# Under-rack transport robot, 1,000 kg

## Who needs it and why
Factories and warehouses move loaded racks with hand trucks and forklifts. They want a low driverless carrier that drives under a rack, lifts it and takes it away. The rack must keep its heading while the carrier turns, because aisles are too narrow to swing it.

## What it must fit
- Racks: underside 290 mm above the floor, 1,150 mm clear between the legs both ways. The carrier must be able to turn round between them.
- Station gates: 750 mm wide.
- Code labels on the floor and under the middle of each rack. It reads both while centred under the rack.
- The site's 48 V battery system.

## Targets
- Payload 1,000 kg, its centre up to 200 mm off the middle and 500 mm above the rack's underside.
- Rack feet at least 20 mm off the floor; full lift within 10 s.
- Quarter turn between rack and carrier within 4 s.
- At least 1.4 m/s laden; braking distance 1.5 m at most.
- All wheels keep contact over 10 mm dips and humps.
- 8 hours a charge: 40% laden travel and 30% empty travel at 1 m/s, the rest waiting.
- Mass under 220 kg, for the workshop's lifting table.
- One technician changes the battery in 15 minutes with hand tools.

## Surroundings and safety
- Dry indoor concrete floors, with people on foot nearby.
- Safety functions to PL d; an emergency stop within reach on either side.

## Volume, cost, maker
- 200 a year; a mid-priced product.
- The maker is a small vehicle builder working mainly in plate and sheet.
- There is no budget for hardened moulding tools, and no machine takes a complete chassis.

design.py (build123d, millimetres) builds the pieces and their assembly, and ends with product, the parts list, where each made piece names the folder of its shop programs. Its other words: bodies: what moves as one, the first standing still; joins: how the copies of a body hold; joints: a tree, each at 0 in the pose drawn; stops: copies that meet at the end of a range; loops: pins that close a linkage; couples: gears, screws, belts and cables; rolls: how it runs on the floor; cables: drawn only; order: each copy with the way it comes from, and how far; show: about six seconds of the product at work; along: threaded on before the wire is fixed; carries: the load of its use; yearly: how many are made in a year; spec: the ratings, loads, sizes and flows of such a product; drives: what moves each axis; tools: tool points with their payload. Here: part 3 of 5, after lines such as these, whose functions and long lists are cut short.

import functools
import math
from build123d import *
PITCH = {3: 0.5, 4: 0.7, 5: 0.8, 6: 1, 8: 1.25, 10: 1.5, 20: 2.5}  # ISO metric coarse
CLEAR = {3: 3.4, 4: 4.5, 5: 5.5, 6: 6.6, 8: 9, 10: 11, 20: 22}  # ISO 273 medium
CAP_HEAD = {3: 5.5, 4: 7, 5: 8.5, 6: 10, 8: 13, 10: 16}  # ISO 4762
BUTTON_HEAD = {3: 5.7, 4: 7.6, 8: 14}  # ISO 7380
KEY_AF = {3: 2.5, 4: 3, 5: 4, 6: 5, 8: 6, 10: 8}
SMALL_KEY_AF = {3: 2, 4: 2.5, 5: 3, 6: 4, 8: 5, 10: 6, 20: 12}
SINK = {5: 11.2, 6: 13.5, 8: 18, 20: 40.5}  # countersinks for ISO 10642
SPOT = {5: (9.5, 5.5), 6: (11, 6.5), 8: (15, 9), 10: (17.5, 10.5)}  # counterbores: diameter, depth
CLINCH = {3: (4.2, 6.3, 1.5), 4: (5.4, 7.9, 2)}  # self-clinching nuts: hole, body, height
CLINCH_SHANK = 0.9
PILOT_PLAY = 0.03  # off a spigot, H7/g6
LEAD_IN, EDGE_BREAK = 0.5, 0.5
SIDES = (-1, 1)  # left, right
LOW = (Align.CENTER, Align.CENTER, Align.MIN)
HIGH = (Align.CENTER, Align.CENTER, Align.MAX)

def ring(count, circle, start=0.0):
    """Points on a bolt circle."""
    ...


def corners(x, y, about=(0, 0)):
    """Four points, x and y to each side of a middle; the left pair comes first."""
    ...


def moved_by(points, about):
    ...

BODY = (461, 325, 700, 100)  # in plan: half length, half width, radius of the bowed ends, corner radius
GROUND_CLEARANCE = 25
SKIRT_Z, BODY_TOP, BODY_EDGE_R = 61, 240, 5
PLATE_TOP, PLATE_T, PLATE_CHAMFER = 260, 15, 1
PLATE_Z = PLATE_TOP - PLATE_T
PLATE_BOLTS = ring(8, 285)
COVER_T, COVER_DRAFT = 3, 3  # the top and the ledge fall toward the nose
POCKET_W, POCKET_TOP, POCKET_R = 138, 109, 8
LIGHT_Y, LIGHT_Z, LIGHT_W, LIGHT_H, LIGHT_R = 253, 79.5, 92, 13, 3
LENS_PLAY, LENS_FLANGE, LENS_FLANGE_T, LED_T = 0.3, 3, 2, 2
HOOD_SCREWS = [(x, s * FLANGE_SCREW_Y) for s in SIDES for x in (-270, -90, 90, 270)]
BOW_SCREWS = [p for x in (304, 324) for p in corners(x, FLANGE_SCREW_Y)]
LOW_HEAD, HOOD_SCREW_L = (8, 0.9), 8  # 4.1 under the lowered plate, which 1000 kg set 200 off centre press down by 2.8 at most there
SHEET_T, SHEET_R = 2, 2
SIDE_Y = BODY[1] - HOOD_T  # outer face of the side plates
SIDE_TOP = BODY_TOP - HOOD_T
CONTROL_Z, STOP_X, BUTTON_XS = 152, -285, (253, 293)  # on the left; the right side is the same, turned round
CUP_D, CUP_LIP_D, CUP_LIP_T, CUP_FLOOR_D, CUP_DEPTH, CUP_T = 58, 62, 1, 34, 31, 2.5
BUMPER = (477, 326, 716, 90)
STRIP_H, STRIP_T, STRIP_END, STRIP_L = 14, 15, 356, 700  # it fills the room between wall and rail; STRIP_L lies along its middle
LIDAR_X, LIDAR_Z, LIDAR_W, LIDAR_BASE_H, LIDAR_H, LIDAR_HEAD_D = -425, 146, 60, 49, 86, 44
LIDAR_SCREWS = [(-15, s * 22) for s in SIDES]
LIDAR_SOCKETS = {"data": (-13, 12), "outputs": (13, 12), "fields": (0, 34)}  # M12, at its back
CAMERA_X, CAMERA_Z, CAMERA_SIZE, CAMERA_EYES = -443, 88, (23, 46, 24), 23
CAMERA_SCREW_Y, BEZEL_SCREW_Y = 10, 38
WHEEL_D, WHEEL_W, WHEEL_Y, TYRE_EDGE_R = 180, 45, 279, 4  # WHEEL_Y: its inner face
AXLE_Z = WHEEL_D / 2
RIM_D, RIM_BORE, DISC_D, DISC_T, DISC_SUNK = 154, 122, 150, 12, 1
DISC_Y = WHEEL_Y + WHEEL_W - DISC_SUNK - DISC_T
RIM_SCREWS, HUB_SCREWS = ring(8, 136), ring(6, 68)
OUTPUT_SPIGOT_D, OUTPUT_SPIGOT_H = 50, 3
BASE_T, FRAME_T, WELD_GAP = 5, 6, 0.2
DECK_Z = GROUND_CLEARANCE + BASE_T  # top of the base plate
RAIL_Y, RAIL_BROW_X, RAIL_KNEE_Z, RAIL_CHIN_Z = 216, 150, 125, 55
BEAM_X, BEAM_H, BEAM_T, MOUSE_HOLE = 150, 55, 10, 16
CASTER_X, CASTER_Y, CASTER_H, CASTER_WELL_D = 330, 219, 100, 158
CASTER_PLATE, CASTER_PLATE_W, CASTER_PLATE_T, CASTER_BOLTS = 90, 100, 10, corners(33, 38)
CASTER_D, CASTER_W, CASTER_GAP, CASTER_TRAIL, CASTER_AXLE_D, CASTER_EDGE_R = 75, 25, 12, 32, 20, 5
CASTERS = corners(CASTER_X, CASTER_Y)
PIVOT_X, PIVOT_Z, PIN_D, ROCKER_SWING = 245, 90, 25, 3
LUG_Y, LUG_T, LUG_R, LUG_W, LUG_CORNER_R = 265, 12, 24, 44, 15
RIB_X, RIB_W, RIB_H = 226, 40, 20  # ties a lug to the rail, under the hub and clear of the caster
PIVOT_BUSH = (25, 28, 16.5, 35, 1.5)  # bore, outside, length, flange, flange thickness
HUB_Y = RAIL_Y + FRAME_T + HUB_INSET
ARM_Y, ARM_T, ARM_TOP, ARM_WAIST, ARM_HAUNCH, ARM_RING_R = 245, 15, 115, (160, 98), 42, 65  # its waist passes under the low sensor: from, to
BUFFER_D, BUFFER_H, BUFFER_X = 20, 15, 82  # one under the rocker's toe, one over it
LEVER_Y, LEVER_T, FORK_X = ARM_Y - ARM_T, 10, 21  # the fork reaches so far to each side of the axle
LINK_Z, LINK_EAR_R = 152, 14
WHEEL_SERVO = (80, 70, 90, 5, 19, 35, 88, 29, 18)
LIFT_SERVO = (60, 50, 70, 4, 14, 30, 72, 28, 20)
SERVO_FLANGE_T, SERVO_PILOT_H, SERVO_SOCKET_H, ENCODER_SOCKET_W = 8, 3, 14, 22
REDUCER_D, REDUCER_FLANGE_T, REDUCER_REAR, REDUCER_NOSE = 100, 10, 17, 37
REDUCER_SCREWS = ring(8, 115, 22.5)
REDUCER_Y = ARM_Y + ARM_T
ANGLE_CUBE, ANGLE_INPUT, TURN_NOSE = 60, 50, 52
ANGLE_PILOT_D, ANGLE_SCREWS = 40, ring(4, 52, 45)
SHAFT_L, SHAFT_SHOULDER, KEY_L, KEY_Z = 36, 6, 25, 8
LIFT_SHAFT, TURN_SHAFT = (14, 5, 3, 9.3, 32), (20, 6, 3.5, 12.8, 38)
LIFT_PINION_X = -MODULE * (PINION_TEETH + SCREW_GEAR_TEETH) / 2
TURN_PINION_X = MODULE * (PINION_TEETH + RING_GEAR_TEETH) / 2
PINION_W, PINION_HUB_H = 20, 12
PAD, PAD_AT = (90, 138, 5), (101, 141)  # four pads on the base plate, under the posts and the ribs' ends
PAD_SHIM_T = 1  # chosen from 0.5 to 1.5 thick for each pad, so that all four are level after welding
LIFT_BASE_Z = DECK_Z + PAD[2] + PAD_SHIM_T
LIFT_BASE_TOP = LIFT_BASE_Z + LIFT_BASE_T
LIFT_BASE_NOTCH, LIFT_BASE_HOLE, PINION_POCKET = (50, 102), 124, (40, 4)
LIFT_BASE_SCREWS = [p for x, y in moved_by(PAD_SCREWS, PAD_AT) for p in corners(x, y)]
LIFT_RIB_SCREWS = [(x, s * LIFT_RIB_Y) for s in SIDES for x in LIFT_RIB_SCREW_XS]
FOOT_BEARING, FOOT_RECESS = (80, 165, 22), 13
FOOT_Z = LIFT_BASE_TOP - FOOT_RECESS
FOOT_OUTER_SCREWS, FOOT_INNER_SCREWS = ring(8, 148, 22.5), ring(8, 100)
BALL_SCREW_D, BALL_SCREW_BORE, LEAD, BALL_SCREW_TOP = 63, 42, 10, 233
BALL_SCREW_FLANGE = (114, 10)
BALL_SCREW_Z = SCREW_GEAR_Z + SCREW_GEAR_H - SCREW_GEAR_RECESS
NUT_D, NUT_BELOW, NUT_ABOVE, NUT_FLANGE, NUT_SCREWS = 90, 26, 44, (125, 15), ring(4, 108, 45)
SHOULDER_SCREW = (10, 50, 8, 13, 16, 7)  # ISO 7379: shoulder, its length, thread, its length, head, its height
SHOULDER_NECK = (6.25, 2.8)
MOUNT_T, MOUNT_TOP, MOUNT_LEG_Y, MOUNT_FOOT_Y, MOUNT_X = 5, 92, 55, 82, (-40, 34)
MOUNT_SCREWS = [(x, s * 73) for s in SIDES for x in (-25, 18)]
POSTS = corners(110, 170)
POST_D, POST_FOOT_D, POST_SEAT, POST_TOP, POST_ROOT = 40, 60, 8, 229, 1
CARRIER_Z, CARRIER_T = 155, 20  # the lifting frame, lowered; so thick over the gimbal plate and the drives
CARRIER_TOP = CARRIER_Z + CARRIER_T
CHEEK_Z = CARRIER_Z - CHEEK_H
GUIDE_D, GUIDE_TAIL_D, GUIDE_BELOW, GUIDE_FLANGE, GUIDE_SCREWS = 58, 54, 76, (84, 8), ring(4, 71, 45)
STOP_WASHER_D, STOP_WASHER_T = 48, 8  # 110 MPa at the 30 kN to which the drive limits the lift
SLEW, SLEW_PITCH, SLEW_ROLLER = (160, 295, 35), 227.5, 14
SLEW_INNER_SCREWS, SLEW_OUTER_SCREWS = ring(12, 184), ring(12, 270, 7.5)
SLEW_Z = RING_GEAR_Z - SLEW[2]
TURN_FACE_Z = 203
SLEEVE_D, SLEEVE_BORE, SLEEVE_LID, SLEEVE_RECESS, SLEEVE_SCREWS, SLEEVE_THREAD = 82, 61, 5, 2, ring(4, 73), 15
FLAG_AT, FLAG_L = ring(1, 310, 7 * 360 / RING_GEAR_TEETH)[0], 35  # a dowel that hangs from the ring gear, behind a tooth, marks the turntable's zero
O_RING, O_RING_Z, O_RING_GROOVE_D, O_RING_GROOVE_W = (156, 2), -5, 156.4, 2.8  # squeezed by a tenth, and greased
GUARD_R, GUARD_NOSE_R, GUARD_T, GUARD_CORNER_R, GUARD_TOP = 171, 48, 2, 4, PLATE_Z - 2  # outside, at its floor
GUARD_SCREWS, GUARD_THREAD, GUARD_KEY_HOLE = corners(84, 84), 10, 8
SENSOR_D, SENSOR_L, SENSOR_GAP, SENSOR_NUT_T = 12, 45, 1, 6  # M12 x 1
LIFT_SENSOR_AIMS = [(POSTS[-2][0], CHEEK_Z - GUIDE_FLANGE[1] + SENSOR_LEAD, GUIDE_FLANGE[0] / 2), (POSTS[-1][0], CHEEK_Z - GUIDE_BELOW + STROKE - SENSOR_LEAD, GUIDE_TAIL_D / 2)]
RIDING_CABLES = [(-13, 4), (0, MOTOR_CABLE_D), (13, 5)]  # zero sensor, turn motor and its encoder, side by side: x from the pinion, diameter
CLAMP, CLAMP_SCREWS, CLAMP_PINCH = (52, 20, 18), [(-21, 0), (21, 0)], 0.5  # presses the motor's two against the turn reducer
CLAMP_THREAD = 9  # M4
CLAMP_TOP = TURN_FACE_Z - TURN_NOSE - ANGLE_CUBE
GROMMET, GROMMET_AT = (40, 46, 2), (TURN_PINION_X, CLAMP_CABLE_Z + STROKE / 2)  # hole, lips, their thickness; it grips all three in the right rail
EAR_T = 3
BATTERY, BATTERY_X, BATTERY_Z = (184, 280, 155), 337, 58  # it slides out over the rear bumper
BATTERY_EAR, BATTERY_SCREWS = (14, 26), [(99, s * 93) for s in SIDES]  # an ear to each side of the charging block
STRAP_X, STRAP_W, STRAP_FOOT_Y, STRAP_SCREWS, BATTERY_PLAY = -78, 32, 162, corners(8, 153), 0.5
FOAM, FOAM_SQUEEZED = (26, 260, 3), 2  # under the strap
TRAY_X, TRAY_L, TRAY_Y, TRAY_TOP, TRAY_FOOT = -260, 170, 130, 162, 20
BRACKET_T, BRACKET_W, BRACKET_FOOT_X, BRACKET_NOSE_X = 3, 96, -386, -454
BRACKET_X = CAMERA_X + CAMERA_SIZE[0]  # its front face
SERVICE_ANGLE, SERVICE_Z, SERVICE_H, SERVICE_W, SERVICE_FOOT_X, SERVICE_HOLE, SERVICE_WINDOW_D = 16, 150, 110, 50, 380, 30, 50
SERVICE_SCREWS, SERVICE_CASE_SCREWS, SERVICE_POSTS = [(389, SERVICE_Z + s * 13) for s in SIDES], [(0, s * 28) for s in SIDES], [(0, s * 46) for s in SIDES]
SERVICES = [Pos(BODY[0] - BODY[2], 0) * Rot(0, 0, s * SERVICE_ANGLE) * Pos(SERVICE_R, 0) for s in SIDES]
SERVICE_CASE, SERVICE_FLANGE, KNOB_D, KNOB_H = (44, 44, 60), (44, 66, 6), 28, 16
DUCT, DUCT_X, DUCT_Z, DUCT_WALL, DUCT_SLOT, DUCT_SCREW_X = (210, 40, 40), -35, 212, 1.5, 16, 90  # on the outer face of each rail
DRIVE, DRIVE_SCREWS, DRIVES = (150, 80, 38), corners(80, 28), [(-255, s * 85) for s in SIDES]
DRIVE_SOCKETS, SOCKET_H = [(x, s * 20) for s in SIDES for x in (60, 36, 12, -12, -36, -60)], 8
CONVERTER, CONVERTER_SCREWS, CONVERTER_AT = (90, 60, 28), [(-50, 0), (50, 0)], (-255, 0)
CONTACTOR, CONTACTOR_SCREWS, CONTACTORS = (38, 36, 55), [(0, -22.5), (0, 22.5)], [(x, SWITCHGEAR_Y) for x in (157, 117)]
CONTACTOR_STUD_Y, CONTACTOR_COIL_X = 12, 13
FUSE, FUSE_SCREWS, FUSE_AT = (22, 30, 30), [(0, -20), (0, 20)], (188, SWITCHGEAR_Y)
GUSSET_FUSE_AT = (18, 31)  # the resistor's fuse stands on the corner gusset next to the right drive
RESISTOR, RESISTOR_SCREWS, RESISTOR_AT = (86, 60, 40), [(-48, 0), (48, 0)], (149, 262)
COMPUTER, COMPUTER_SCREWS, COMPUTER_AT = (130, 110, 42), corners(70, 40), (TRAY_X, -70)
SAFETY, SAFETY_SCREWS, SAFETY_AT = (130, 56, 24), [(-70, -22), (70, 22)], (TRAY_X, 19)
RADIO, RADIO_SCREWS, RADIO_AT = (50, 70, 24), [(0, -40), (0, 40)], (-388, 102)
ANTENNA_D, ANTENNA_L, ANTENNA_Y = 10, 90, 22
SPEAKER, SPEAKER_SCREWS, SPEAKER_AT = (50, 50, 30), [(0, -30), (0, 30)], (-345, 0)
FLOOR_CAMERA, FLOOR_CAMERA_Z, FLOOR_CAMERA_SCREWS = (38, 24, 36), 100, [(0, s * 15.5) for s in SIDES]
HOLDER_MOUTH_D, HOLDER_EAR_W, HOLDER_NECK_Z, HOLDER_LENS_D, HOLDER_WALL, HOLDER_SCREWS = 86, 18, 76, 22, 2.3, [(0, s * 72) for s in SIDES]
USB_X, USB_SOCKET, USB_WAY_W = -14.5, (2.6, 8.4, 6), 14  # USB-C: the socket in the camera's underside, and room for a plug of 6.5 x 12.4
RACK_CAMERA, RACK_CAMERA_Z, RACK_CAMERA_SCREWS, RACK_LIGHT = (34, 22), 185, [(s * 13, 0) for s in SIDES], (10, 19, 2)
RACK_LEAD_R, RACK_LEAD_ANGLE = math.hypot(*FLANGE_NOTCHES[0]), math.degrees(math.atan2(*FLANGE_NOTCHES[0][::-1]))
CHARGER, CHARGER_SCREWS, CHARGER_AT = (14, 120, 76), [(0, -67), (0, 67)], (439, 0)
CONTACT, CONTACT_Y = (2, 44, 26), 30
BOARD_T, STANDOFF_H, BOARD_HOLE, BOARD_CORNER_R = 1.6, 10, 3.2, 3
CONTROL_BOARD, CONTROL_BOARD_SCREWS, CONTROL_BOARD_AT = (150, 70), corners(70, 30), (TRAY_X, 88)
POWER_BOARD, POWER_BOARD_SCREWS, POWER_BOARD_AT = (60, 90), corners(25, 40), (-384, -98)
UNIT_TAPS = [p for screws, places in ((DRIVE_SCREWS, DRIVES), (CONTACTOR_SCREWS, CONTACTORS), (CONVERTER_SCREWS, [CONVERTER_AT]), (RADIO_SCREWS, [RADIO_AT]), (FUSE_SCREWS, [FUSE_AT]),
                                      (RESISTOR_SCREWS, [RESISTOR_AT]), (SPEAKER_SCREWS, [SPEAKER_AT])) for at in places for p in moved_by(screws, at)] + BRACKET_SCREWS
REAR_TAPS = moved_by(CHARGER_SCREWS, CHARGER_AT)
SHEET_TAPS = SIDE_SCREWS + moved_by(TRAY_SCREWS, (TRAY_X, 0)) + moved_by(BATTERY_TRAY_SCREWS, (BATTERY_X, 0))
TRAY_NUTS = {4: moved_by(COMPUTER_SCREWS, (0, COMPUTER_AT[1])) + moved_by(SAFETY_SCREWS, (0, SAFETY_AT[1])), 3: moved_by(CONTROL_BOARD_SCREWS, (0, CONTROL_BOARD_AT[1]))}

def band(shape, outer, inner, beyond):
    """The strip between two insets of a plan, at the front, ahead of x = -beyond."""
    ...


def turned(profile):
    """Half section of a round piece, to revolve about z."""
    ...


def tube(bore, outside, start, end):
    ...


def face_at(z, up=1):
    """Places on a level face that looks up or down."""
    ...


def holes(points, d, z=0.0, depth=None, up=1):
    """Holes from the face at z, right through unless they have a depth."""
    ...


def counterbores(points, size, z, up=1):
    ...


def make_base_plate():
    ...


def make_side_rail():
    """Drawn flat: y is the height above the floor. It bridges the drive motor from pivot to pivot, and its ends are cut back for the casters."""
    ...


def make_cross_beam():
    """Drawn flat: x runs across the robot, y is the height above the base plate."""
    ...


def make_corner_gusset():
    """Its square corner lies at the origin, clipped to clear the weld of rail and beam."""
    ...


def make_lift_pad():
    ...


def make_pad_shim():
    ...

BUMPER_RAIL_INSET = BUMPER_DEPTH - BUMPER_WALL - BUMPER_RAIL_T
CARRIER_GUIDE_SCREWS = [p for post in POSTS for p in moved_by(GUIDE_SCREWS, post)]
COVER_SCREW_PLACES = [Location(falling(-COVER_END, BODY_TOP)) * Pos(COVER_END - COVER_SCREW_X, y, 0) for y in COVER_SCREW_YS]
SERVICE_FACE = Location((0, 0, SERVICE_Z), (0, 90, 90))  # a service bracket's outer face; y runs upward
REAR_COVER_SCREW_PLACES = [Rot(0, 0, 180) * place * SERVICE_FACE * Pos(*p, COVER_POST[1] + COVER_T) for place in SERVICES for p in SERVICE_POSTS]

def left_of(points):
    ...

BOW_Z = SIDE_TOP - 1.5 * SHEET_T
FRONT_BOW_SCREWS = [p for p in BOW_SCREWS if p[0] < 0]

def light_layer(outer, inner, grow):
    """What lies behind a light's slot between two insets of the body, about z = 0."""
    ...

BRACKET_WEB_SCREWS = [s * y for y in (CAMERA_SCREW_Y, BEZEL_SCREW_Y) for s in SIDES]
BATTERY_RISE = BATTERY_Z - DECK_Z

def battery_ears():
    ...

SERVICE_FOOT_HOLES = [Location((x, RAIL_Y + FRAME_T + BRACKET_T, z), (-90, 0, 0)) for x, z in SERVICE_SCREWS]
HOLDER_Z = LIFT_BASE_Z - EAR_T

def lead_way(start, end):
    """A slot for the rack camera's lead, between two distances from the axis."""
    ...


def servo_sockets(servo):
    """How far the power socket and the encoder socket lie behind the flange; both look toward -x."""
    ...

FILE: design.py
def make_servo_encoder(servo):
    frame, _, _, _, shaft, _, stator, brake, length = servo
    with BuildPart() as encoder:
        with Locations((0, 0, -stator - brake)):
            Cylinder(frame / 2 - 4, length, align=HIGH)
        fillet(encoder.edges().group_by(Axis.Z)[0], 3)
        with Locations((-frame / 2, 0, -servo_sockets(servo)[1])):
            Box(2 * SERVO_SOCKET_H, ENCODER_SOCKET_W, 11)
        holes([(0, 0)], shaft + 0.4, -stator - brake, length / 2 + 1)
    return encoder.part


OUTPUT_FACE = DISC_Y - REDUCER_Y
# angular contact bearings, back to back, with the planets between them: their lines of load lie 61 apart and take the tread's middle in
REDUCER_BEARING, REDUCER_BEARING_ZS, REDUCER_SEAL_T = (70, 90, 10), (-3, 21), 6
PLANETS = (REDUCER_BEARING_ZS[0] + REDUCER_BEARING[2], REDUCER_BEARING_ZS[1])
SUN_D = 32


def make_wheel_reducer_housing():
    outside, bore, floor = (REDUCER_D - PILOT_PLAY) / 2, REDUCER_BEARING[1] / 2, REDUCER_BEARING_ZS[0] - 0.5
    with BuildPart() as housing:
        revolve(turned([(WHEEL_SERVO[1] / 2, -REDUCER_REAR), (outside, -REDUCER_REAR, 1), (outside, 0), (ARM_RING_R, 0), (ARM_RING_R, REDUCER_FLANGE_T, 1), (outside, REDUCER_FLANGE_T), (outside, REDUCER_NOSE, 1),
                        (bore, REDUCER_NOSE), (bore, PLANETS[1]), (bore - 4, PLANETS[1]), (bore - 4, PLANETS[0]), (bore, PLANETS[0]), (bore, floor),
                        (SUN_D / 2 + 0.05, floor), (SUN_D / 2 + 0.05, -13), (WHEEL_SERVO[1] / 2, -13)]), Axis.Z)
        holes(REDUCER_SCREWS, CLEAR[6])
        holes(ring(4, WHEEL_SERVO[2], 45), WHEEL_SERVO[3], -REDUCER_REAR, 12, up=-1)
    return housing.part


def make_wheel_reducer_output():
    """Planet carrier and wheel flange."""
    journal, spigot = REDUCER_BEARING[0] / 2 - 0.03, (OUTPUT_SPIGOT_D - PILOT_PLAY) / 2
    with BuildPart() as output:
        revolve(turned([(SUN_D / 2 + 0.5, REDUCER_BEARING_ZS[0]), (journal, REDUCER_BEARING_ZS[0]), (journal, PLANETS[0] + 0.1), (40, PLANETS[0] + 0.1), (40, PLANETS[1] - 0.1), (journal, PLANETS[1] - 0.1),
                        (journal, REDUCER_NOSE + 0.1), (42, REDUCER_NOSE + 0.1), (42, OUTPUT_FACE, 1),
                        (spigot, OUTPUT_FACE), (spigot, OUTPUT_FACE + OUTPUT_SPIGOT_H, LEAD_IN), (0, OUTPUT_FACE + OUTPUT_SPIGOT_H), (0, 31), (SUN_D / 2 + 0.5, 31)]), Axis.Z)
        holes(HUB_SCREWS, 6, OUTPUT_FACE, 13)
    return output.part


def make_wheel_reducer_sun():
    bore, floor = WHEEL_SERVO[4] / 2, WHEEL_SERVO[5] - REDUCER_REAR + 1
    with BuildPart() as sun:
        revolve(turned([(bore, -12, LEAD_IN), (SUN_D / 2, -12), (SUN_D / 2, floor + 3), (8, floor + 3), (8, 30), (0, 30), (0, floor), (bore, floor)]), Axis.Z)
    return sun.part


def make_ring(bore, outside, width):
    """A bearing, seal or bush, standing on z = 0."""
    with BuildPart() as plain:
        revolve(turned([(bore / 2, 0, 0.3), (outside / 2, 0, LEAD_IN), (outside / 2, width, LEAD_IN), (bore / 2, width, 0.3)]), Axis.Z)
    return plain.part


def key_place(shaft):
    return Location((shaft[0] / 2 - shaft[2], 0, KEY_Z + KEY_L / 2), (0, 90, 0))


def input_place(nose):
    """The motor flange of a right-angle reducer whose output looks up from z = 0."""
    return Location((ANGLE_INPUT, 0, -nose - ANGLE_CUBE / 2), (0, -90, 0))


def make_angle_reducer_housing(nose, shaft):
    with BuildPart() as housing:
        with Locations((0, 0, -nose)):
            Box(ANGLE_CUBE, ANGLE_CUBE, ANGLE_CUBE, align=HIGH)
        chamfer(housing.edges().filter_by(Axis.Z), 3)
        if nose:  # the planetary stages and the output's taper roller bearings
            Cylinder(ANGLE_CUBE / 2 - 0.1, nose, align=HIGH)
            holes([(y, x) for x, y in CLAMP_SCREWS], 4, -nose - ANGLE_CUBE, CLAMP_THREAD, up=-1)
        Cylinder((ANGLE_PILOT_D - PILOT_PLAY) / 2, SERVO_PILOT_H, align=LOW)
        with Locations(input_place(nose)):
            Box(ANGLE_CUBE, ANGLE_CUBE, 12, align=LOW)
            Cylinder(26, ANGLE_INPUT - ANGLE_CUBE / 2, align=LOW)
            Cylinder(LIFT_SERVO[1] / 2, SERVO_PILOT_H + 1, align=LOW, mode=Mode.SUBTRACT)
            Cylinder(12.05, ANGLE_INPUT, align=LOW, mode=Mode.SUBTRACT)
            with Locations(*ring(4, LIFT_SERVO[2], 45)):
                Cylinder(LIFT_SERVO[3] / 2, 11, align=LOW, mode=Mode.SUBTRACT)
        holes([(0, 0)], shaft[0] + 8.1, SERVO_PILOT_H, SERVO_PILOT_H + nose + 50)
        holes([(0, 0)], 53, -nose - 42, 8.1)
        holes(ANGLE_SCREWS, 5, 0, 10)
    return housing.part


def make_angle_reducer_output(nose, shaft):
    """Shaft and crown wheel."""
    end, shoulder, land = (shaft[0] - 0.02) / 2, shaft[0] / 2 + 2, shaft[0] / 2 + 4
    with BuildPart() as output:
        revolve(turned([(0, -nose - 50), (26, -nose - 50), (26, -nose - 42.3), (11, -nose - 42.3), (11, -15), (land, -10), (land, SERVO_PILOT_H), (shoulder, SERVO_PILOT_H), (shoulder, SHAFT_SHOULDER),
                        (end, SHAFT_SHOULDER), (end, SHAFT_L, LEAD_IN), (0, SHAFT_L)]), Axis.Z)
        with BuildSketch(key_place(shaft)):
            SlotOverall(KEY_L, shaft[1])
        extrude(amount=shaft[1], mode=Mode.SUBTRACT)
    return output.part


def make_angle_reducer_input():
    bore, floor = LIFT_SERVO[4] / 2, LIFT_SERVO[5] + 1
    with BuildPart() as pinion:
        revolve(turned([(bore, 5, LEAD_IN), (12, 5), (12, 38, 3), (0, 38), (0, floor), (bore, floor)]), Axis.Z)
    return pinion.part


def make_key(shaft):
    with BuildPart() as key:
        with BuildSketch():
            SlotOverall(KEY_L, shaft[1])
        extrude(amount=shaft[1])
        chamfer(key.faces().sort_by(Axis.Z)[0].edges() + key.faces().sort_by(Axis.Z)[-1].edges(), 0.3)
    return key.part


def make_ball_screw():
    flange, flange_t = (BALL_SCREW_FLANGE[0] - PILOT_PLAY) / 2, BALL_SCREW_FLANGE[1]
    top = BALL_SCREW_TOP - BALL_SCREW_Z
    with BuildPart() as screw:
        revolve(turned([(BALL_SCREW_BORE / 2, 0), (flange, 0, LEAD_IN), (flange, flange_t, 1), (BALL_SCREW_D / 2, flange_t), (BALL_SCREW_D / 2, top, 1), (BALL_SCREW_BORE / 2, top)]), Axis.Z)
        holes(FOOT_INNER_SCREWS, 6)
    return screw.part


def make_ball_nut():
    body, (flange, flange_t), bore = (NUT_D - PILOT_PLAY) / 2, NUT_FLANGE, BALL_SCREW_D / 2
    with BuildPart() as nut:
        revolve(turned([(bore, -NUT_BELOW), (body, -NUT_BELOW, 1), (body, -flange_t), (flange / 2, -flange_t, 1), (flange / 2, 0), (body, 0), (body, NUT_ABOVE, 1), (bore, NUT_ABOVE)]), Axis.Z)
        holes(NUT_SCREWS, 8)
    return nut.part


def race(size, pitch, element, outer):
    """Half section of one ring of a slewing bearing; the rolling elements are a ridge on the inner ring."""
    (bore, outside, width), p, h = size, pitch / 2, element * 0.707
    if outer:
        return turned([(p + 0.25, 0), (outside / 2, 0, 1), (outside / 2, width, 1), (p + 0.25, width), (p + 0.25, width / 2 + h), (p + 0.25 + h, width / 2), (p + 0.25, width / 2 - h)])
    return turned([(bore / 2, 0, 1), (p - 0.25, 0), (p - 0.25, width / 2 - h), (p, width / 2 - h), (p + h, width / 2), (p, width / 2 + h), (p - 0.25, width / 2 + h), (p - 0.25, width), (bore / 2, width, 1)])


def make_foot_bearing_outer_ring():
    with BuildPart() as outer:
        revolve(race(FOOT_BEARING, LIFT_BASE_HOLE - 2, 8, True), Axis.Z)
        holes(FOOT_OUTER_SCREWS, 6)
    return outer.part


def make_foot_bearing_inner_ring():
    with BuildPart() as inner:
        revolve(race(FOOT_BEARING, LIFT_BASE_HOLE - 2, 8, False), Axis.Z)
        counterbores(FOOT_INNER_SCREWS, 6, 0, up=-1)
    return inner.part


def make_slewing_outer_ring():
    with BuildPart() as outer:
        revolve(race(SLEW, SLEW_PITCH, SLEW_ROLLER, True), Axis.Z)
        counterbores(SLEW_OUTER_SCREWS, 10, 0, up=-1)
    return outer.part


def make_slewing_inner_ring():
    with BuildPart() as inner:
        revolve(race(SLEW, SLEW_PITCH, SLEW_ROLLER, False), Axis.Z)
        holes(SLEW_INNER_SCREWS, 10)
    return inner.part


# ================================================================ bought: running gear
def make_pivot_bush():
    bore, outside, length, flange, wall = PIVOT_BUSH
    with BuildPart() as bush:
        revolve(turned([(bore / 2, wall - length), (outside / 2, wall - length, LEAD_IN), (outside / 2, 0), (flange / 2, 0), (flange / 2, wall), (bore / 2, wall, LEAD_IN)]), Axis.Z)
    return bush.part


def make_buffer():
    with BuildPart() as buffer:
        Cylinder(BUFFER_D / 2, BUFFER_H, align=LOW)
        Cylinder(6 / 2, FRAME_T, align=HIGH)
    return buffer.part


CASTER_RACE_Z = CASTER_H - CASTER_PLATE_T


def make_caster_plate():
    with BuildPart() as plate:
        with BuildSketch(Plane.XY.offset(CASTER_RACE_Z)):
            RectangleRounded(CASTER_PLATE, CASTER_PLATE_W, 8)
        extrude(amount=CASTER_PLATE_T)
        holes([(0, 0)], 50.1, CASTER_RACE_Z, 6, up=-1)
        holes(CASTER_BOLTS, CLEAR[8])
    return plate.part


def make_caster_fork():
    with BuildPart() as fork:
        revolve(turned([(0, CASTER_D + 4), (38, CASTER_D + 4, 2), (38, CASTER_RACE_Z - 0.1), (25, CASTER_RACE_Z - 0.1), (25, CASTER_RACE_Z + 5.9), (0, CASTER_RACE_Z + 5.9)]), Axis.Z)
        with BuildSketch(Plane.XZ):
            Polygon((-28, CASTER_D + 5), (CASTER_TRAIL - 17, CASTER_D / 2), (CASTER_TRAIL + 17, CASTER_D / 2), (32, CASTER_D + 5), align=None)
            with Locations((CASTER_TRAIL, CASTER_D / 2)):
                Circle(17)
        extrude(amount=CASTER_GAP / 2 - 0.2, both=True)
        with Locations((CASTER_TRAIL, 0, CASTER_D / 2)):
            Cylinder(CASTER_AXLE_D / 2, CASTER_GAP + 2 * CASTER_W, rotation=(90, 0, 0))
    return fork.part


def make_caster_wheel():
    with BuildPart() as wheel:
        revolve(tube(CASTER_AXLE_D + 0.1, CASTER_D, 0, CASTER_W), Axis.Z)
        fillet(wheel.edges().filter_by(GeomType.CIRCLE).group_by(SortBy.RADIUS)[-1], CASTER_EDGE_R)
    return wheel.part


# ================================================================ bought: sensors and controls
def make_lidar_base():
    with BuildPart() as base:
        with BuildSketch():
            RectangleRounded(LIDAR_W, LIDAR_W, 5)
        extrude(amount=LIDAR_BASE_H)
        chamfer(base.edges().group_by(Axis.Z)[0], 1.5)
        with Locations(*[Location((LIDAR_W / 2, y, z), (0, 90, 0)) for y, z in LIDAR_SOCKETS.values()]):
            Cylinder(7, 10, align=LOW)
        holes(LIDAR_SCREWS, 4, 0, 8, up=-1)
    return base.part


def make_lidar_head():
    with BuildPart() as head:
        with BuildSketch(Plane.XY.offset(LIDAR_BASE_H)):
            RectangleRounded(LIDAR_W - 4, LIDAR_W - 4, 4)
        extrude(amount=1)
        with Locations((0, 0, LIDAR_BASE_H)):
            Cone(LIDAR_HEAD_D / 2, LIDAR_HEAD_D / 2 - 2, LIDAR_H - LIDAR_BASE_H, align=LOW)
        fillet(head.edges().group_by(Axis.Z)[-1], 2)
    return head.part


def make_depth_camera():
    depth, width, height = CAMERA_SIZE
    with BuildPart() as camera:
        with BuildSketch(Plane.YZ):
            RectangleRounded(width, height, 3)
        extrude(amount=depth)
        with BuildSketch(Plane.YZ):
            RectangleRounded(width - 4, height - 4, 2)
            with GridLocations(CAMERA_EYES, 0, 2, 1):
                Circle(8, mode=Mode.SUBTRACT)
                Circle(5.5)
        extrude(amount=2, mode=Mode.SUBTRACT)
        with BuildSketch(Plane.YZ.offset(depth)):
            with GridLocations(2 * CAMERA_SCREW_Y, 0, 2, 1):
                Circle(3 / 2)
        extrude(amount=-7, mode=Mode.SUBTRACT)
    return camera.part


def make_led_strip():
    return light_layer(COVER_T + LENS_FLANGE_T, COVER_T + LENS_FLANGE_T + LED_T, -1.5)


def make_contact_strip():
    with BuildPart() as strip:
        extrude(band(BUMPER, BUMPER_RAIL_INSET - STRIP_T, BUMPER_RAIL_INSET, STRIP_END), STRIP_H / 2, both=True)
    return strip.part


def make_sensor():
    """Its sensing face lies on z = 0 and looks up."""
    with BuildPart() as sensor:
        Cylinder(SENSOR_D / 2, SENSOR_L, align=HIGH)
        chamfer(sensor.edges().filter_by(GeomType.CIRCLE), LEAD_IN)
    return sensor.part


def make_nut(bore, across, height, z=0):
    with BuildPart() as nut:
        with BuildSketch(Plane.XY.offset(z)):
            RegularPolygon(across / 2, 6, major_radius=False)
            Circle(bore / 2, mode=Mode.SUBTRACT)
        extrude(amount=height)
    return nut.part


STOP_BARREL, STOP_COLLAR, STOP_COLLAR_H, STOP_HEAD, STOP_HEAD_H, STOP_RISE, STOP_TRAVEL = 22, 29.5, 11, 30, 19, 39, 5
STOP_THREAD_L, STOP_DEEP, STOP_BLOCK, STOP_NUT_H = 13, 47, (38, 9.7), 6


def make_stop_body():
    with BuildPart() as body:
        Cylinder(STOP_COLLAR / 2, STOP_COLLAR_H, align=LOW)
        fillet(body.edges().group_by(Axis.Z)[-1], 1.2)
        Cylinder(STOP_BARREL / 2, STOP_THREAD_L, align=HIGH)
        holes([(0, 0)], 18.3, STOP_COLLAR_H, STOP_TRAVEL + 1)
    return body.part


def make_stop_head():
    with BuildPart() as head:
        with Locations((0, 0, STOP_RISE)):
            Cylinder(STOP_HEAD / 2, STOP_HEAD_H, align=HIGH)
        fillet(head.edges().group_by(Axis.Z)[-1], 4)
        fillet(head.edges().group_by(Axis.Z)[0], 1.5)
        with Locations((0, 0, STOP_COLLAR_H - 0.8)):
            Cylinder(9, STOP_RISE - STOP_COLLAR_H - 2, align=LOW)
        with BuildSketch(Plane.XY.offset(STOP_RISE)):  # moulded arcs that show the way to turn
            for start in (0, 120, 240):
                SlotArc(CenterArc((0, 0), 8, start, 80), 1.5)
        extrude(amount=-0.7, mode=Mode.SUBTRACT)
    return head.part


def make_stop_nut():
    with BuildPart() as nut:
        Cylinder(14.5, STOP_NUT_H, align=HIGH)
        holes(ring(12, 29), 2.9)
        Hole(STOP_BARREL / 2)
    return nut.part


def make_stop_contacts():
    with BuildPart() as contacts:
        with BuildSketch(Plane.XY.offset(-STOP_THREAD_L)):
            RectangleRounded(STOP_COLLAR, STOP_COLLAR, 2)
        extrude(amount=-6)
        with Locations(*[(0, s * 5, -STOP_THREAD_L - 6) for s in SIDES]):
            Box(*STOP_BLOCK, STOP_DEEP - STOP_THREAD_L - 6, align=HIGH)
        holes(corners(14, 5), 6.5, -STOP_DEEP, 1, up=-1)
    return contacts.part


PUSH_HEAD, PUSH_HEAD_H, PUSH_CAP, PUSH_TRAVEL, PUSH_THREAD_L, PUSH_DEEP, PUSH_NUT_H = 25, 2.2, 17, 3, 16, 30, 3


def make_push_body():
    with BuildPart() as body:
        revolve(turned([(0, -PUSH_DEEP), (10, -PUSH_DEEP), (10, -PUSH_THREAD_L), (STOP_BARREL / 2, -PUSH_THREAD_L), (STOP_BARREL / 2, 0), (PUSH_HEAD / 2, 0), (PUSH_HEAD / 2, PUSH_HEAD_H, 0.8), (0, PUSH_HEAD_H)]), Axis.Z)
        holes([(0, 0)], PUSH_CAP + 0.2, PUSH_HEAD_H, 2.6 + PUSH_TRAVEL)
        with Locations(*[(x, 0, -PUSH_DEEP) for x in (-5.5, 0, 5.5)]):
            Box(0.5, 2.8, 7, align=HIGH)
    return body.part


def make_push_cap():
    with BuildPart() as cap:
        with Locations((0, 0, PUSH_HEAD_H - 2.5)):
            Cylinder(PUSH_CAP / 2, 2.8, align=LOW)
        fillet(cap.edges().group_by(Axis.Z)[-1], 0.25)
    return cap.part


# ================================================================ bought: supply and electronics
def case(size, screws):
    """A unit's case on a foot that takes M4 screws."""
    with BuildPart() as unit:
        with BuildSketch():
            RectangleRounded(*size[:2], 3)
        extrude(amount=size[2])
        with BuildSketch():
            RectangleRounded(*(max(size[k], 2 * max(p[k] for p in screws) + 9) for k in (0, 1)), 3)
        extrude(amount=EAR_T)
        holes(screws, CLEAR[4])
    return unit.part


def fins(size, count, pitch, depth):
    with Locations((0, 0, size[2])):
        with GridLocations(0, pitch, 1, count):
            Box(size[0], pitch / 2, depth, align=HIGH, mode=Mode.SUBTRACT)


def make_servo_drive():
    with BuildPart() as drive:
        add(case(DRIVE, DRIVE_SCREWS))
        fins(DRIVE, 4, 6, 8)
        with Locations(*[(x, y, DRIVE[2]) for x, y in DRIVE_SOCKETS]):
            Box(20, 14, SOCKET_H, align=LOW)
    return drive.part


def make_converter():
    with BuildPart() as converter:
        add(case(CONVERTER, CONVERTER_SCREWS))
        fins(CONVERTER, 5, 6, 8)
        with Locations(*[(-35, s * 22, CONVERTER[2]) for s in SIDES]):
            Box(14, 10, SOCKET_H, align=LOW)
    return converter.part


def make_contactor():
    with BuildPart() as contactor:
        add(case(CONTACTOR, CONTACTOR_SCREWS))
        with Locations(*[(0, s * CONTACTOR_STUD_Y, CONTACTOR[2]) for s in SIDES]):  # M6 studs under their boots
            Cylinder(6, SOCKET_H, align=LOW)
        with Locations((CONTACTOR_COIL_X, 0, CONTACTOR[2])):  # socket of the coil and the mirror contact
            Box(8, 12, SOCKET_H, align=LOW)
    return contactor.part


def service_case():
    """It lies behind its bracket, whose outer face is z = 0; its terminals look up, along y."""
    with BuildPart() as unit:
        for size in (SERVICE_CASE, SERVICE_FLANGE):
            with BuildSketch(Plane.XY.offset(-BRACKET_T)):
                RectangleRounded(*size[:2], 3)
            extrude(amount=-size[2])
        with Locations((0, SERVICE_CASE[1] / 2, -BRACKET_T - SERVICE_CASE[2])):
            Box(16, SOCKET_H, SERVICE_CASE[2] - SERVICE_FLANGE[2], align=(Align.CENTER, Align.CENTER, Align.MIN))
        holes(SERVICE_CASE_SCREWS, 4)
    return unit.part


def make_isolator():
    with BuildPart() as isolator:
        add(service_case())
        holes([(0, 0)], 8.1, -BRACKET_T, 20)
    return isolator.part


def make_isolator_knob():
    with BuildPart() as knob:
        with Locations((0, 0, 0.1 - BRACKET_T)):
            Cylinder(KNOB_D / 2, 2 * BRACKET_T, align=LOW)
            Cylinder(8 / 2, 19, align=HIGH)
        with BuildSketch():
            SlotOverall(KNOB_D - 1, 8, rotation=90)
        extrude(amount=KNOB_H)
        fillet(knob.edges().group_by(Axis.Z)[-1], 1.5)
    return knob.part


def make_service_socket():
    with BuildPart() as socket:
        add(service_case())
        with Locations((0, 0, -BRACKET_T)):
            Cylinder(KNOB_D / 2, KNOB_H, align=LOW)
        holes(ring(4, 14, 45), 5, KNOB_H - BRACKET_T, 14)
    return socket.part


def make_fuse_holder():
    with BuildPart() as holder:
        add(case(FUSE, FUSE_SCREWS))
        with Locations((0, 0, FUSE[2])):  # terminals
            Box(12, FUSE[1] - 4, SOCKET_H, align=LOW)
    return holder.part


def make_braking_resistor():
    with BuildPart() as resistor:
        add(case(RESISTOR, RESISTOR_SCREWS))
        fins(RESISTOR, 5, 6, 10)
    return resistor.part


def make_grommet():
    hole, lips, lip = GROMMET[0] / 2, GROMMET[1] / 2, GROMMET[2]
    with BuildPart() as grommet:
        revolve(turned([(0, -lip), (lips, -lip, 1), (lips, 0), (hole, 0), (hole, FRAME_T), (lips, FRAME_T), (lips, FRAME_T + lip, 1), (0, FRAME_T + lip)]), Axis.Z)
        for x, d in RIDING_CABLES:
            holes([(x, 0)], d)
    return grommet.part


def make_cable_duct():
    """Its back lies on z = 0; cables and a driver go in through the slot."""
    length, width, depth = DUCT
    with BuildPart() as duct:
        Box(*DUCT, align=LOW)
        with Locations((0, 0, DUCT_WALL)):
            Box(length, width - 2 * DUCT_WALL, depth - 2 * DUCT_WALL, align=LOW, mode=Mode.SUBTRACT)
            Box(length, DUCT_SLOT, depth, align=LOW, mode=Mode.SUBTRACT)
        holes([(s * DUCT_SCREW_X, 0) for s in SIDES], CLEAR[4])
    return duct.part


def make_battery_pad():
    with BuildPart() as pad:
        Box(*FOAM, align=HIGH)
    return pad.part


SAFETY_SOCKETS = {"first contactor": (50, -18), "second contactor": (30, -18), "rear bumper": (10, -18), "reset": (-10, -18), "left stop": (-45, -18),
                  "left brakes": (-29, -3), "lidar fields": (-48, -3), "right stop": (47, 12), "supply": (28, 12), "resistor": (9, 12), "release": (-29, 12), "right brakes": (-48, 12)}
SAFETY_PORTS, SAFETY_PORT_Z = {"left drive": -12, "lidar": -1, "front bumper": 10, "right drive": 21}, 14  # at its front
SAFETY_ENCODER_Y = 12  # a port at its back for each wheel's encoder


def make_safety_controller():
    with BuildPart() as controller:
        add(case(SAFETY, SAFETY_SCREWS))
        with Locations(*[(x, y, SAFETY[2]) for x, y in SAFETY_SOCKETS.values()]):
            Box(15, 10, SOCKET_H)
        with Locations(*[(-SAFETY[0] / 2, y, SAFETY_PORT_Z) for y in SAFETY_PORTS.values()], *[(SAFETY[0] / 2, s * SAFETY_ENCODER_Y, SAFETY_PORT_Z) for s in SIDES]):
            Box(2, 9, 12)
    return controller.part


COMPUTER_PORTS, COMPUTER_PORT_Z = (-44, -26, -8, 10, 28, 46), 20
UPPER_PORT = 9  # the rack camera's USB socket lies so far over the floor camera's


def make_computer():
    with BuildPart() as computer:
        add(case(COMPUTER, COMPUTER_SCREWS))
        fins(COMPUTER, 13, 8, 10)
        with Locations(*[(-COMPUTER[0] / 2, y, COMPUTER_PORT_Z) for y in COMPUTER_PORTS]):
            Box(2, 13, 12)
        with Locations((-COMPUTER[0] / 2, COMPUTER_PORTS[1], COMPUTER_PORT_Z + UPPER_PORT)):
            Box(2, 13, 5)
    return computer.part


def make_radio():
    with BuildPart() as radio:
        add(case(RADIO, RADIO_SCREWS))
        with Locations((12, -20, RADIO[2])):
            Box(14, 16, SOCKET_H, align=LOW)
    return radio.part


def make_antenna():
    with BuildPart() as antenna:
        Cone(ANTENNA_D / 2, ANTENNA_D / 2 - 1, ANTENNA_L, align=LOW)
        fillet(antenna.edges().group_by(Axis.Z)[-1], 3)
    return antenna.part


def make_speaker():
    with BuildPart() as speaker:
        add(case(SPEAKER, SPEAKER_SCREWS))
        Cone(21, 8, 8, align=LOW, mode=Mode.SUBTRACT)
    return speaker.part


def make_floor_camera():
    d, across, height = FLOOR_CAMERA
    with BuildPart() as camera:
        Cylinder(d / 2, height, align=LOW)
        with Locations(*[(0, s * (across + d) / 2, EAR_T) for s in SIDES]):
            Box(d, d, height, align=LOW, mode=Mode.SUBTRACT)
        holes(FLOOR_CAMERA_SCREWS, CLEAR[3])
        revolve(tube(10, HOLDER_LENS_D - 2, 0, 2), Axis.Z, mode=Mode.SUBTRACT)  # ring light round the lens
        with Locations((USB_X, 0)):
            Box(*USB_SOCKET, align=LOW, mode=Mode.SUBTRACT)
        for turn in ENDS:
            extrude(turn * lead_way(RACK_LEAD_R, d), EAR_T, mode=Mode.SUBTRACT)
    return camera.part


def make_rack_camera():
    (d, height), (lens, light, sunk) = RACK_CAMERA, RACK_LIGHT
    with BuildPart() as camera:
        Cylinder(d / 2, height, align=LOW)
        chamfer(camera.edges().filter_by(GeomType.CIRCLE), EDGE_BREAK)
        holes(RACK_CAMERA_SCREWS, CLEAR[3])
        revolve(tube(lens, light, height - sunk, height), Axis.Z, mode=Mode.SUBTRACT)  # ring light round the lens
        Box(*USB_SOCKET, align=LOW, mode=Mode.SUBTRACT)
    return camera.part


CONTACT_X, CONTACT_Z = BODY[0] - CHARGER_AT[0] - CONTACT[0] - 1, (SKIRT_Z + POCKET_TOP) / 2 - DECK_Z


def make_charging_block():
    with BuildPart() as block:
        add(case(CHARGER, CHARGER_SCREWS))
        with BuildSketch(Plane.YZ):
            with Locations((0, CONTACT_Z)):
                RectangleRounded(CHARGER[1], POCKET_TOP - SKIRT_Z - 4, POCKET_R)
        extrude(amount=CONTACT_X)
    return block.part


def make_charging_contact():
    with BuildPart() as contact:
        Box(*CONTACT, align=(Align.MIN, Align.CENTER, Align.CENTER))
        fillet(contact.edges().filter_by(Axis.X), 3)
    return contact.part


BATTERY_SOCKETS, BATTERY_SOCKET = {"discharge": (72, -95), "dock": (72, 0), "hand charger": (72, 95), "data": (35, 95)}, (22, 30, 10)  # on top, behind the strap


def make_battery():
    with BuildPart() as battery:
        Box(*BATTERY, align=LOW)
        fillet(battery.edges().filter_by(Axis.Z) + battery.edges().group_by(Axis.Z)[-1], 4)
        extrude(battery_ears(), EAR_T)
        holes(BATTERY_SCREWS, CLEAR[4])
        with Locations(*[(x, y, BATTERY[2]) for x, y in BATTERY_SOCKETS.values()]):
            Box(*BATTERY_SOCKET, align=LOW)
        with Locations((BATTERY[0] / 2, 0, BATTERY[2] - 40)):  # grip
            Box(2 * 18, 100, 26, mode=Mode.SUBTRACT)
    return battery.part


# ================================================================ bought: fasteners
def key_socket(across, top, depth):
    with BuildSketch(Plane.XY.offset(top)) as socket:
        RegularPolygon(across / 2, 6, major_radius=False)
    extrude(socket.sketch, -depth, mode=Mode.SUBTRACT)


@functools.cache
def make_screw(name):
    """ISO 4762, ISO 7380, ISO 10642 or ISO 4026, by its name: the face that bears, or the top of the last two, lies on z = 0."""
    standard, size = name.split()
    d, length = (int(n) for n in size[1:].split("x"))
    shank = [(0, -length), (d / 2, -length, min(0.12 * d, 0.6))]
    if standard == "ISO4762":
        head, top, key = [(d / 2, 0), (CAP_HEAD[d] / 2, 0), (CAP_HEAD[d] / 2, d, 0.08 * d)], d, KEY_AF[d]
    elif standard == "ISO7380":
        r = BUTTON_HEAD[d] / 2
        head, top, key = [(d / 2, 0), (r, 0), (r, 0.08 * d), (0.85 * r, 0.32 * d), (0.5 * r, 0.55 * d)], 0.55 * d, SMALL_KEY_AF[d]
    elif standard == "ISO10642":
        r = min(1.12 * d, SINK[d] / 2)
        head, top, key = [(d / 2, d / 2 - r), (r, 0)], 0, SMALL_KEY_AF[d]
    else:
        head, top, key = [(d / 2, 0)], 0, d / 2
    with BuildPart() as screw:
        revolve(turned([*shank, *head, (0, top)]), Axis.Z)
        key_socket(key, top, 0.45 * d)
    return screw.part


def make_low_head_screw():
    head, head_h = LOW_HEAD
    with BuildPart() as screw:
        revolve(turned([(0, -HOOD_SCREW_L), (4 / 2, -HOOD_SCREW_L, 0.5), (4 / 2, 0), (head / 2, 0), (head / 2, head_h, 0.3), (0, head_h)]), Axis.Z)
        key_socket(2, head_h, 2)
    return screw.part


def make_shoulder_screw():
    """Its shoulder stands on z = 0."""
    (d, length, size, thread_l, head, head_h), (neck, neck_l) = SHOULDER_SCREW, SHOULDER_NECK
    with BuildPart() as screw:
        revolve(turned([(0, -thread_l), (size / 2, -thread_l, 0.75), (size / 2, -neck_l), (neck / 2, -neck_l), (neck / 2, 0), (d / 2, 0, 0.3), (d / 2, length),
                        (head / 2, length), (head / 2, length + head_h, 0.6), (0, length + head_h)]), Axis.Z)
        key_socket(SMALL_KEY_AF[size], length + head_h, 4.2)
    return screw.part


def make_washer(bore, outside, thickness):
    with BuildPart() as washer:
        revolve(tube(bore + 0.06, outside, 0, thickness), Axis.Z)
    return washer.part


def make_tapping_screw(length=13):
    with BuildPart() as screw:
        revolve(turned([(0, -length), (1.45, 2 - length), (1.45, 0), (2.8, 0), (2.8, 2.2, 0.8), (0, 2.2)]), Axis.Z)
        with Locations((0, 0, 2.2)):
            Box(3, 0.7, 2.4, mode=Mode.SUBTRACT)
            Box(0.7, 3, 2.4, mode=Mode.SUBTRACT)
    return screw.part

@functools.cache
def make_clinch_nut(size):
    """Its body stands on z = 0; the shank lies below, in the sheet."""
    hole, body, height = CLINCH[size]
    with BuildPart() as nut:
        revolve(turned([(size / 2, -CLINCH_SHANK), (hole / 2, -CLINCH_SHANK), (hole / 2, 0), (body / 2, 0), (body / 2, height), (size / 2, height)]), Axis.Z)
    return nut.part


def make_o_ring():
    with BuildPart() as o_ring:
        Torus((O_RING_GROOVE_D + O_RING[1]) / 2, O_RING[1] / 2)
    return o_ring.part


def make_dowel(d, length):
    with BuildPart() as dowel:
        Cylinder(d / 2, length, align=LOW)
        chamfer(dowel.edges().filter_by(GeomType.CIRCLE), 0.1 * d)
    return dowel.part


BOARD_POST, STANDOFF_THREAD, STANDOFF_NECK = (3, STANDOFF_H, 5.5), 6, 0.75


def make_standoff(size, height, across):
    with BuildPart() as standoff:
        Cylinder(0.59 * across, height, align=LOW)
        chamfer(standoff.edges().filter_by(GeomType.CIRCLE), 0.08 * across)
        with BuildSketch():
            RegularPolygon(across / 2, 6, major_radius=False, rotation=30)
        extrude(amount=height, mode=Mode.INTERSECT)
        holes([(0, 0)], size, height, STANDOFF_THREAD)
        Cylinder(size / 2 - 0.65 * PITCH[size], STANDOFF_NECK, align=HIGH)
        with Locations((0, 0, -STANDOFF_NECK)):
            Cylinder(size / 2, STANDOFF_THREAD - STANDOFF_NECK, align=HIGH)
        chamfer(standoff.edges().group_by(Axis.Z)[0], 0.6 * PITCH[size])
    return standoff.part


# ================================================================ places
FLIP, HALF_TURN, STAND = Rot(180, 0, 0), Rot(0, 0, 180), Rot(90, 0, 0)
ENDS = (Location(), HALF_TURN)  # front and rear, or left and right


def outward(side, x, y, z):
    """At y to that side, with z pointing away from the robot's middle."""
    return Location((x, side * y, z), (-90 * side, 0, 0))


def upright(side, x, y, z, thickness):
    """A flat piece stood on edge, from y outward."""
    return Pos(x, y + thickness if side > 0 else -y, z) * STAND


def quartered(x, y, z, thickness):
    """A flat piece at (x, y) and at its three mirror images, the rear pair first; two of them lie face down."""
    return [end * Pos(x, s * y, z) * (Location() if s > 0 else Pos(0, 0, thickness) * FLIP) for end in ENDS for s in SIDES]


def on(place, points, z=0.0, up=1):
    return [place * face_at(z, up)(*p) for p in points]


def level(points, z, up=1):
    return on(Location(), points, z, up)


def over(places, points, z=0.0, up=1):
    return [spot for place in places for spot in on(place, points, z, up)]


REDUCERS = [outward(s, 0, REDUCER_Y, AXLE_Z) for s in SIDES]
WHEEL_MOTORS = [p * Pos(0, 0, -REDUCER_REAR) for p in REDUCERS]
WHEELS = [outward(s, 0, WHEEL_Y, AXLE_Z) for s in SIDES]
DISCS = [outward(s, 0, DISC_Y, AXLE_Z) for s in SIDES]
HUBS = [outward(s, end * PIVOT_X, HUB_Y, PIVOT_Z) for s in SIDES for end in SIDES]  # left front, left rear, right front, right rear
PINS = [outward(s, end * PIVOT_X, RAIL_Y, PIVOT_Z) * ENDS[s > 0] for s in SIDES for end in SIDES]
LUGS = [ENDS[end < 0] * upright(s * end, PIVOT_X, LUG_Y, PIVOT_Z, LUG_T) for s in SIDES for end in SIDES]
SHELF_GUSSETS = [ENDS[end < 0] * upright(s * end, 0, LEVER_Y + LEVER_T * (end > 0), 0, ARM_T) for s in SIDES for end in SIDES]
LINKS = [outward(s, 0, ARM_Y, LINK_Z) for s in SIDES]
BEAMS = [end * Location(Plane.YZ.offset(-BEAM_X - BEAM_T)) * Pos(0, DECK_Z) for end in ENDS]
SWIVELS = level(CASTERS, 0)
CASTER_WHEELS = [p * outward(s, CASTER_TRAIL, CASTER_GAP / 2, CASTER_D / 2) for p in SWIVELS for s in SIDES]
LIFT_REDUCER = Location((LIFT_PINION_X, 0, MOUNT_TOP), (0, 180, 0))
TURN_REDUCER = Location((TURN_PINION_X, 0, TURN_FACE_Z), (0, 0, -90))
SERVOS = [LIFT_REDUCER * input_place(0) * Rot(0, 0, 90), TURN_REDUCER * input_place(TURN_NOSE)]
SHAFTS = [Pos(LIFT_PINION_X, 0, MOUNT_TOP) * FLIP, Pos(TURN_PINION_X, 0, TURN_FACE_Z)]
PINIONS = [Pos(LIFT_PINION_X, 0, MOUNT_TOP - SHAFT_SHOULDER - PINION_W), Pos(TURN_PINION_X, 0, TURN_FACE_Z + SHAFT_SHOULDER + PINION_HUB_H)]
GUIDES = level(POSTS, CHEEK_Z)
END_SENSORS = [outward(1, x, POSTS[-1][1] + r + SENSOR_GAP, z) * FLIP for x, z, r in LIFT_SENSOR_AIMS]
ZERO_SENSOR_Z = PLATE_Z - FLAG_L - SENSOR_GAP
PADS, PAD_SHIMS = quartered(*PAD_AT, DECK_Z, PAD[2]), quartered(*PAD_AT, DECK_Z + PAD[2], PAD_SHIM_T)
CORNER_GUSSETS = quartered(BEAM_X + BEAM_T, -RAIL_Y, DECK_Z, RIB_H)
RESISTOR_FUSE = CORNER_GUSSETS[-1] * Pos(*GUSSET_FUSE_AT, RIB_H)
SERVICE_BRACKETS = [Pos(0, 0, 2 * SERVICE_Z) * FLIP, Location()]
DUCTS = [outward(s, DUCT_X, RAIL_Y + FRAME_T, DUCT_Z) for s in SIDES]
CLAMP_AT = Pos(TURN_PINION_X, 0, CLAMP_TOP)
SERVICE_FACES = [place * SERVICE_FACE for place in SERVICES]
CUPS = [end * outward(-1, STOP_X, SIDE_Y, CONTROL_Z) for end in ENDS]
STOPS = [p * Pos(0, 0, -CUP_DEPTH) for p in CUPS]
BUTTONS = [end * outward(-1, x, SIDE_Y, CONTROL_Z) for end in ENDS for x in BUTTON_XS]
LIGHTS = [Pos(0, 0, LIGHT_Z) * FLIP, Pos(0, 0, LIGHT_Z)]
LIDAR = Pos(LIDAR_X, 0, LIDAR_Z)
BRACKET_BACK = [Location((BRACKET_X + BRACKET_T, y, CAMERA_Z), (0, 90, 0)) for y in BRACKET_WEB_SCREWS]
BOARD_FEET = level(moved_by(POWER_BOARD_SCREWS, POWER_BOARD_AT), DECK_Z) + level(moved_by(CONTROL_BOARD_SCREWS, CONTROL_BOARD_AT), TRAY_TOP)
BATTERY_AT = Pos(BATTERY_X, 0, DECK_Z)
STRAP_AT = BATTERY_AT * Pos(STRAP_X, 0)

# the M4 clinch nuts of each sheet, on the face away from their screws
SIDE_NUTS = level(left_of(HOOD_SCREWS), SIDE_TOP - SHEET_T, -1)
BOW_NUTS = level(FRONT_BOW_SCREWS, BOW_Z - SHEET_T / 2, -1)
NUTS = {**{f"Side plate-{k + 1}": [end * p for p in SIDE_NUTS] for k, end in enumerate(ENDS)},
        "Cover bow-1": BOW_NUTS + [p * Pos(0, 0, -COVER_T - SHEET_T) * FLIP for p in COVER_SCREW_PLACES], "Cover bow-2": [HALF_TURN * p for p in BOW_NUTS],
        "Electronics tray-1": on(Pos(TRAY_X, 0), TRAY_NUTS[4], TRAY_TOP - SHEET_T, -1), "Battery tray-1": on(Pos(BATTERY_X, 0), BATTERY_SCREWS, BATTERY_Z - SHEET_T, -1)}

# each kind of screw: its standard and its places; all that go into metal are set with medium-strength threadlocker
SCREWS = {
    "Caster screw": ("ISO4762 M8x20", over(SWIVELS, CASTER_BOLTS, CASTER_RACE_Z, -1)),
    "Keeper screw": ("ISO4762 M6x20", level(corners(PIVOT_X, LUG_Y + LUG_T / 2), PIVOT_Z + LUG_R)),
    "Reducer screw": ("ISO4762 M6x20", over(REDUCERS, REDUCER_SCREWS, REDUCER_FLANGE_T)),
    "Wheel motor screw": ("ISO4762 M5x16", over(WHEEL_MOTORS, ring(4, WHEEL_SERVO[2], 45), -SERVO_FLANGE_T, -1)),
    "Rim screw": ("ISO4762 M5x16", over(DISCS, RIM_SCREWS, DISC_T - SPOT[5][1])),
    "Hub screw": ("ISO4762 M6x16", over(DISCS, HUB_SCREWS, DISC_T - SPOT[6][1])),
    "Lift base screw": ("ISO4762 M8x30", level(LIFT_BASE_SCREWS, LIFT_BASE_TOP)),
    "Rib screw": ("ISO10642 M6x30", level(LIFT_RIB_SCREWS, LIFT_BASE_Z, -1)),
    "Post screw": ("ISO10642 M20x40", level(POSTS, LIFT_BASE_Z, -1)),
    "Foot bearing screw": ("ISO10642 M6x25", level(FOOT_OUTER_SCREWS, LIFT_BASE_Z, -1)),
    "Screw gear screw": ("ISO4762 M6x40", level(FOOT_INNER_SCREWS, FOOT_Z + SPOT[6][1], -1)),
    "Mount screw": ("ISO4762 M6x16", level(moved_by(MOUNT_SCREWS, (LIFT_PINION_X, 0)), LIFT_BASE_TOP + MOUNT_T)),
    "Face screw": ("ISO10642 M5x12", on(LIFT_REDUCER, ANGLE_SCREWS, MOUNT_T) + on(TURN_REDUCER, ANGLE_SCREWS, SLEEVE_LID)),
    "Servo screw": ("ISO4762 M4x16", over(SERVOS, ring(4, LIFT_SERVO[2], 45), -SERVO_FLANGE_T, -1)),
    "Set screw": ("ISO4026 M5x6", [p * Location((d / 2 - sunk + key + 6, 0, -PINION_HUB_H / 2), (0, 90, 0)) for p, (d, key, sunk, *_) in zip(PINIONS, (LIFT_SHAFT, TURN_SHAFT))]),
    "Guide screw": ("ISO4762 M6x25", level(CARRIER_GUIDE_SCREWS, CHEEK_Z - GUIDE_FLANGE[1], -1)),
    "Stop washer screw": ("ISO10642 M8x25", level(POSTS, POST_TOP + STOP_WASHER_T)),
    "Sleeve screw": ("ISO4762 M5x25", level(moved_by(SLEEVE_SCREWS, (TURN_PINION_X, 0)), CARRIER_Z + SPOT[5][1], -1)),
    "Clamp screw": ("ISO4762 M4x25", on(CLAMP_AT, CLAMP_SCREWS, -CLAMP[2], -1)),
    "Guard screw": ("ISO7380 M4x10", level(GUARD_SCREWS, CARRIER_TOP + GUARD_T)),
    "Inner ring screw": ("ISO4762 M10x40", level(SLEW_INNER_SCREWS, CARRIER_Z + SPOT[10][1], -1)),
    "Outer ring screw": ("ISO4762 M10x40", level(SLEW_OUTER_SCREWS, SLEW_Z + SPOT[10][1], -1)),
    "Plate screw": ("ISO4762 M8x20", level(PLATE_BOLTS, PLATE_TOP - SPOT[8][1])),
    "Unit screw": ("ISO4762 M4x8", level(UNIT_TAPS, DECK_Z + EAR_T) + on(RESISTOR_FUSE, FUSE_SCREWS, EAR_T)),
    "Funnel screw": ("ISO4762 M4x8", level(HOLDER_SCREWS, HOLDER_Z, -1)),
    "Rear screw": ("ISO4762 M4x8", level(REAR_TAPS, DECK_Z + EAR_T) + [place * hole for place in SERVICE_BRACKETS for hole in SERVICE_FOOT_HOLES]),
    "Service screw": ("ISO7380 M4x8", over(SERVICE_FACES, SERVICE_CASE_SCREWS)),
    "Duct screw": ("ISO7380 M4x8", over(DUCTS, [(s * DUCT_SCREW_X, 0) for s in SIDES], DUCT_WALL)),
    "Computer screw": ("ISO4762 M4x8", on(Pos(TRAY_X, 0), TRAY_NUTS[4], TRAY_TOP + EAR_T)),
    "Board screw": ("ISO4762 M3x6", over(BOARD_FEET, [(0, 0)], STANDOFF_H + BOARD_T)),
    "Strap screw": ("ISO4762 M5x8", on(STRAP_AT, STRAP_SCREWS, SHEET_T)),
    "Battery screw": ("ISO4762 M4x8", on(BATTERY_AT, BATTERY_SCREWS, BATTERY_RISE + EAR_T)),
    "Lidar screw": ("ISO4762 M4x8", on(LIDAR, LIDAR_SCREWS, -BRACKET_T, -1)),
    "Camera screw": ("ISO4762 M3x8", BRACKET_BACK[:2]),
    "Floor screw": ("ISO4762 M4x8", level(SHEET_TAPS, DECK_Z + SHEET_T)),
    "Bow screw": ("ISO7380 M4x8", level(BOW_SCREWS, SIDE_TOP)),
    "Cover screw": ("ISO7380 M4x8", COVER_SCREW_PLACES + [HALF_TURN * p for p in REAR_COVER_SCREW_PLACES]),
}


def at(places, piece):
    return [place * piece for place in places]


def screws(name):
    standard, places = SCREWS[name]
    return at(places, make_screw(standard))


if __name__ == "__main__":
    assembly = Compound(children=[
        Pos(0, 0, GROUND_CLEARANCE) * make_base_plate(),  # Base plate-1
        *at([upright(s, 0, RAIL_Y, 0, FRAME_T) for s in SIDES], make_side_rail()),  # Side rail
        *at(BEAMS, make_cross_beam()),  # Cross beam
        *at(PADS, make_lift_pad()),  # Lift pad
        *at(PAD_SHIMS, make_pad_shim()),  # Pad shim
        *at(CORNER_GUSSETS, make_corner_gusset()),  # Corner gusset
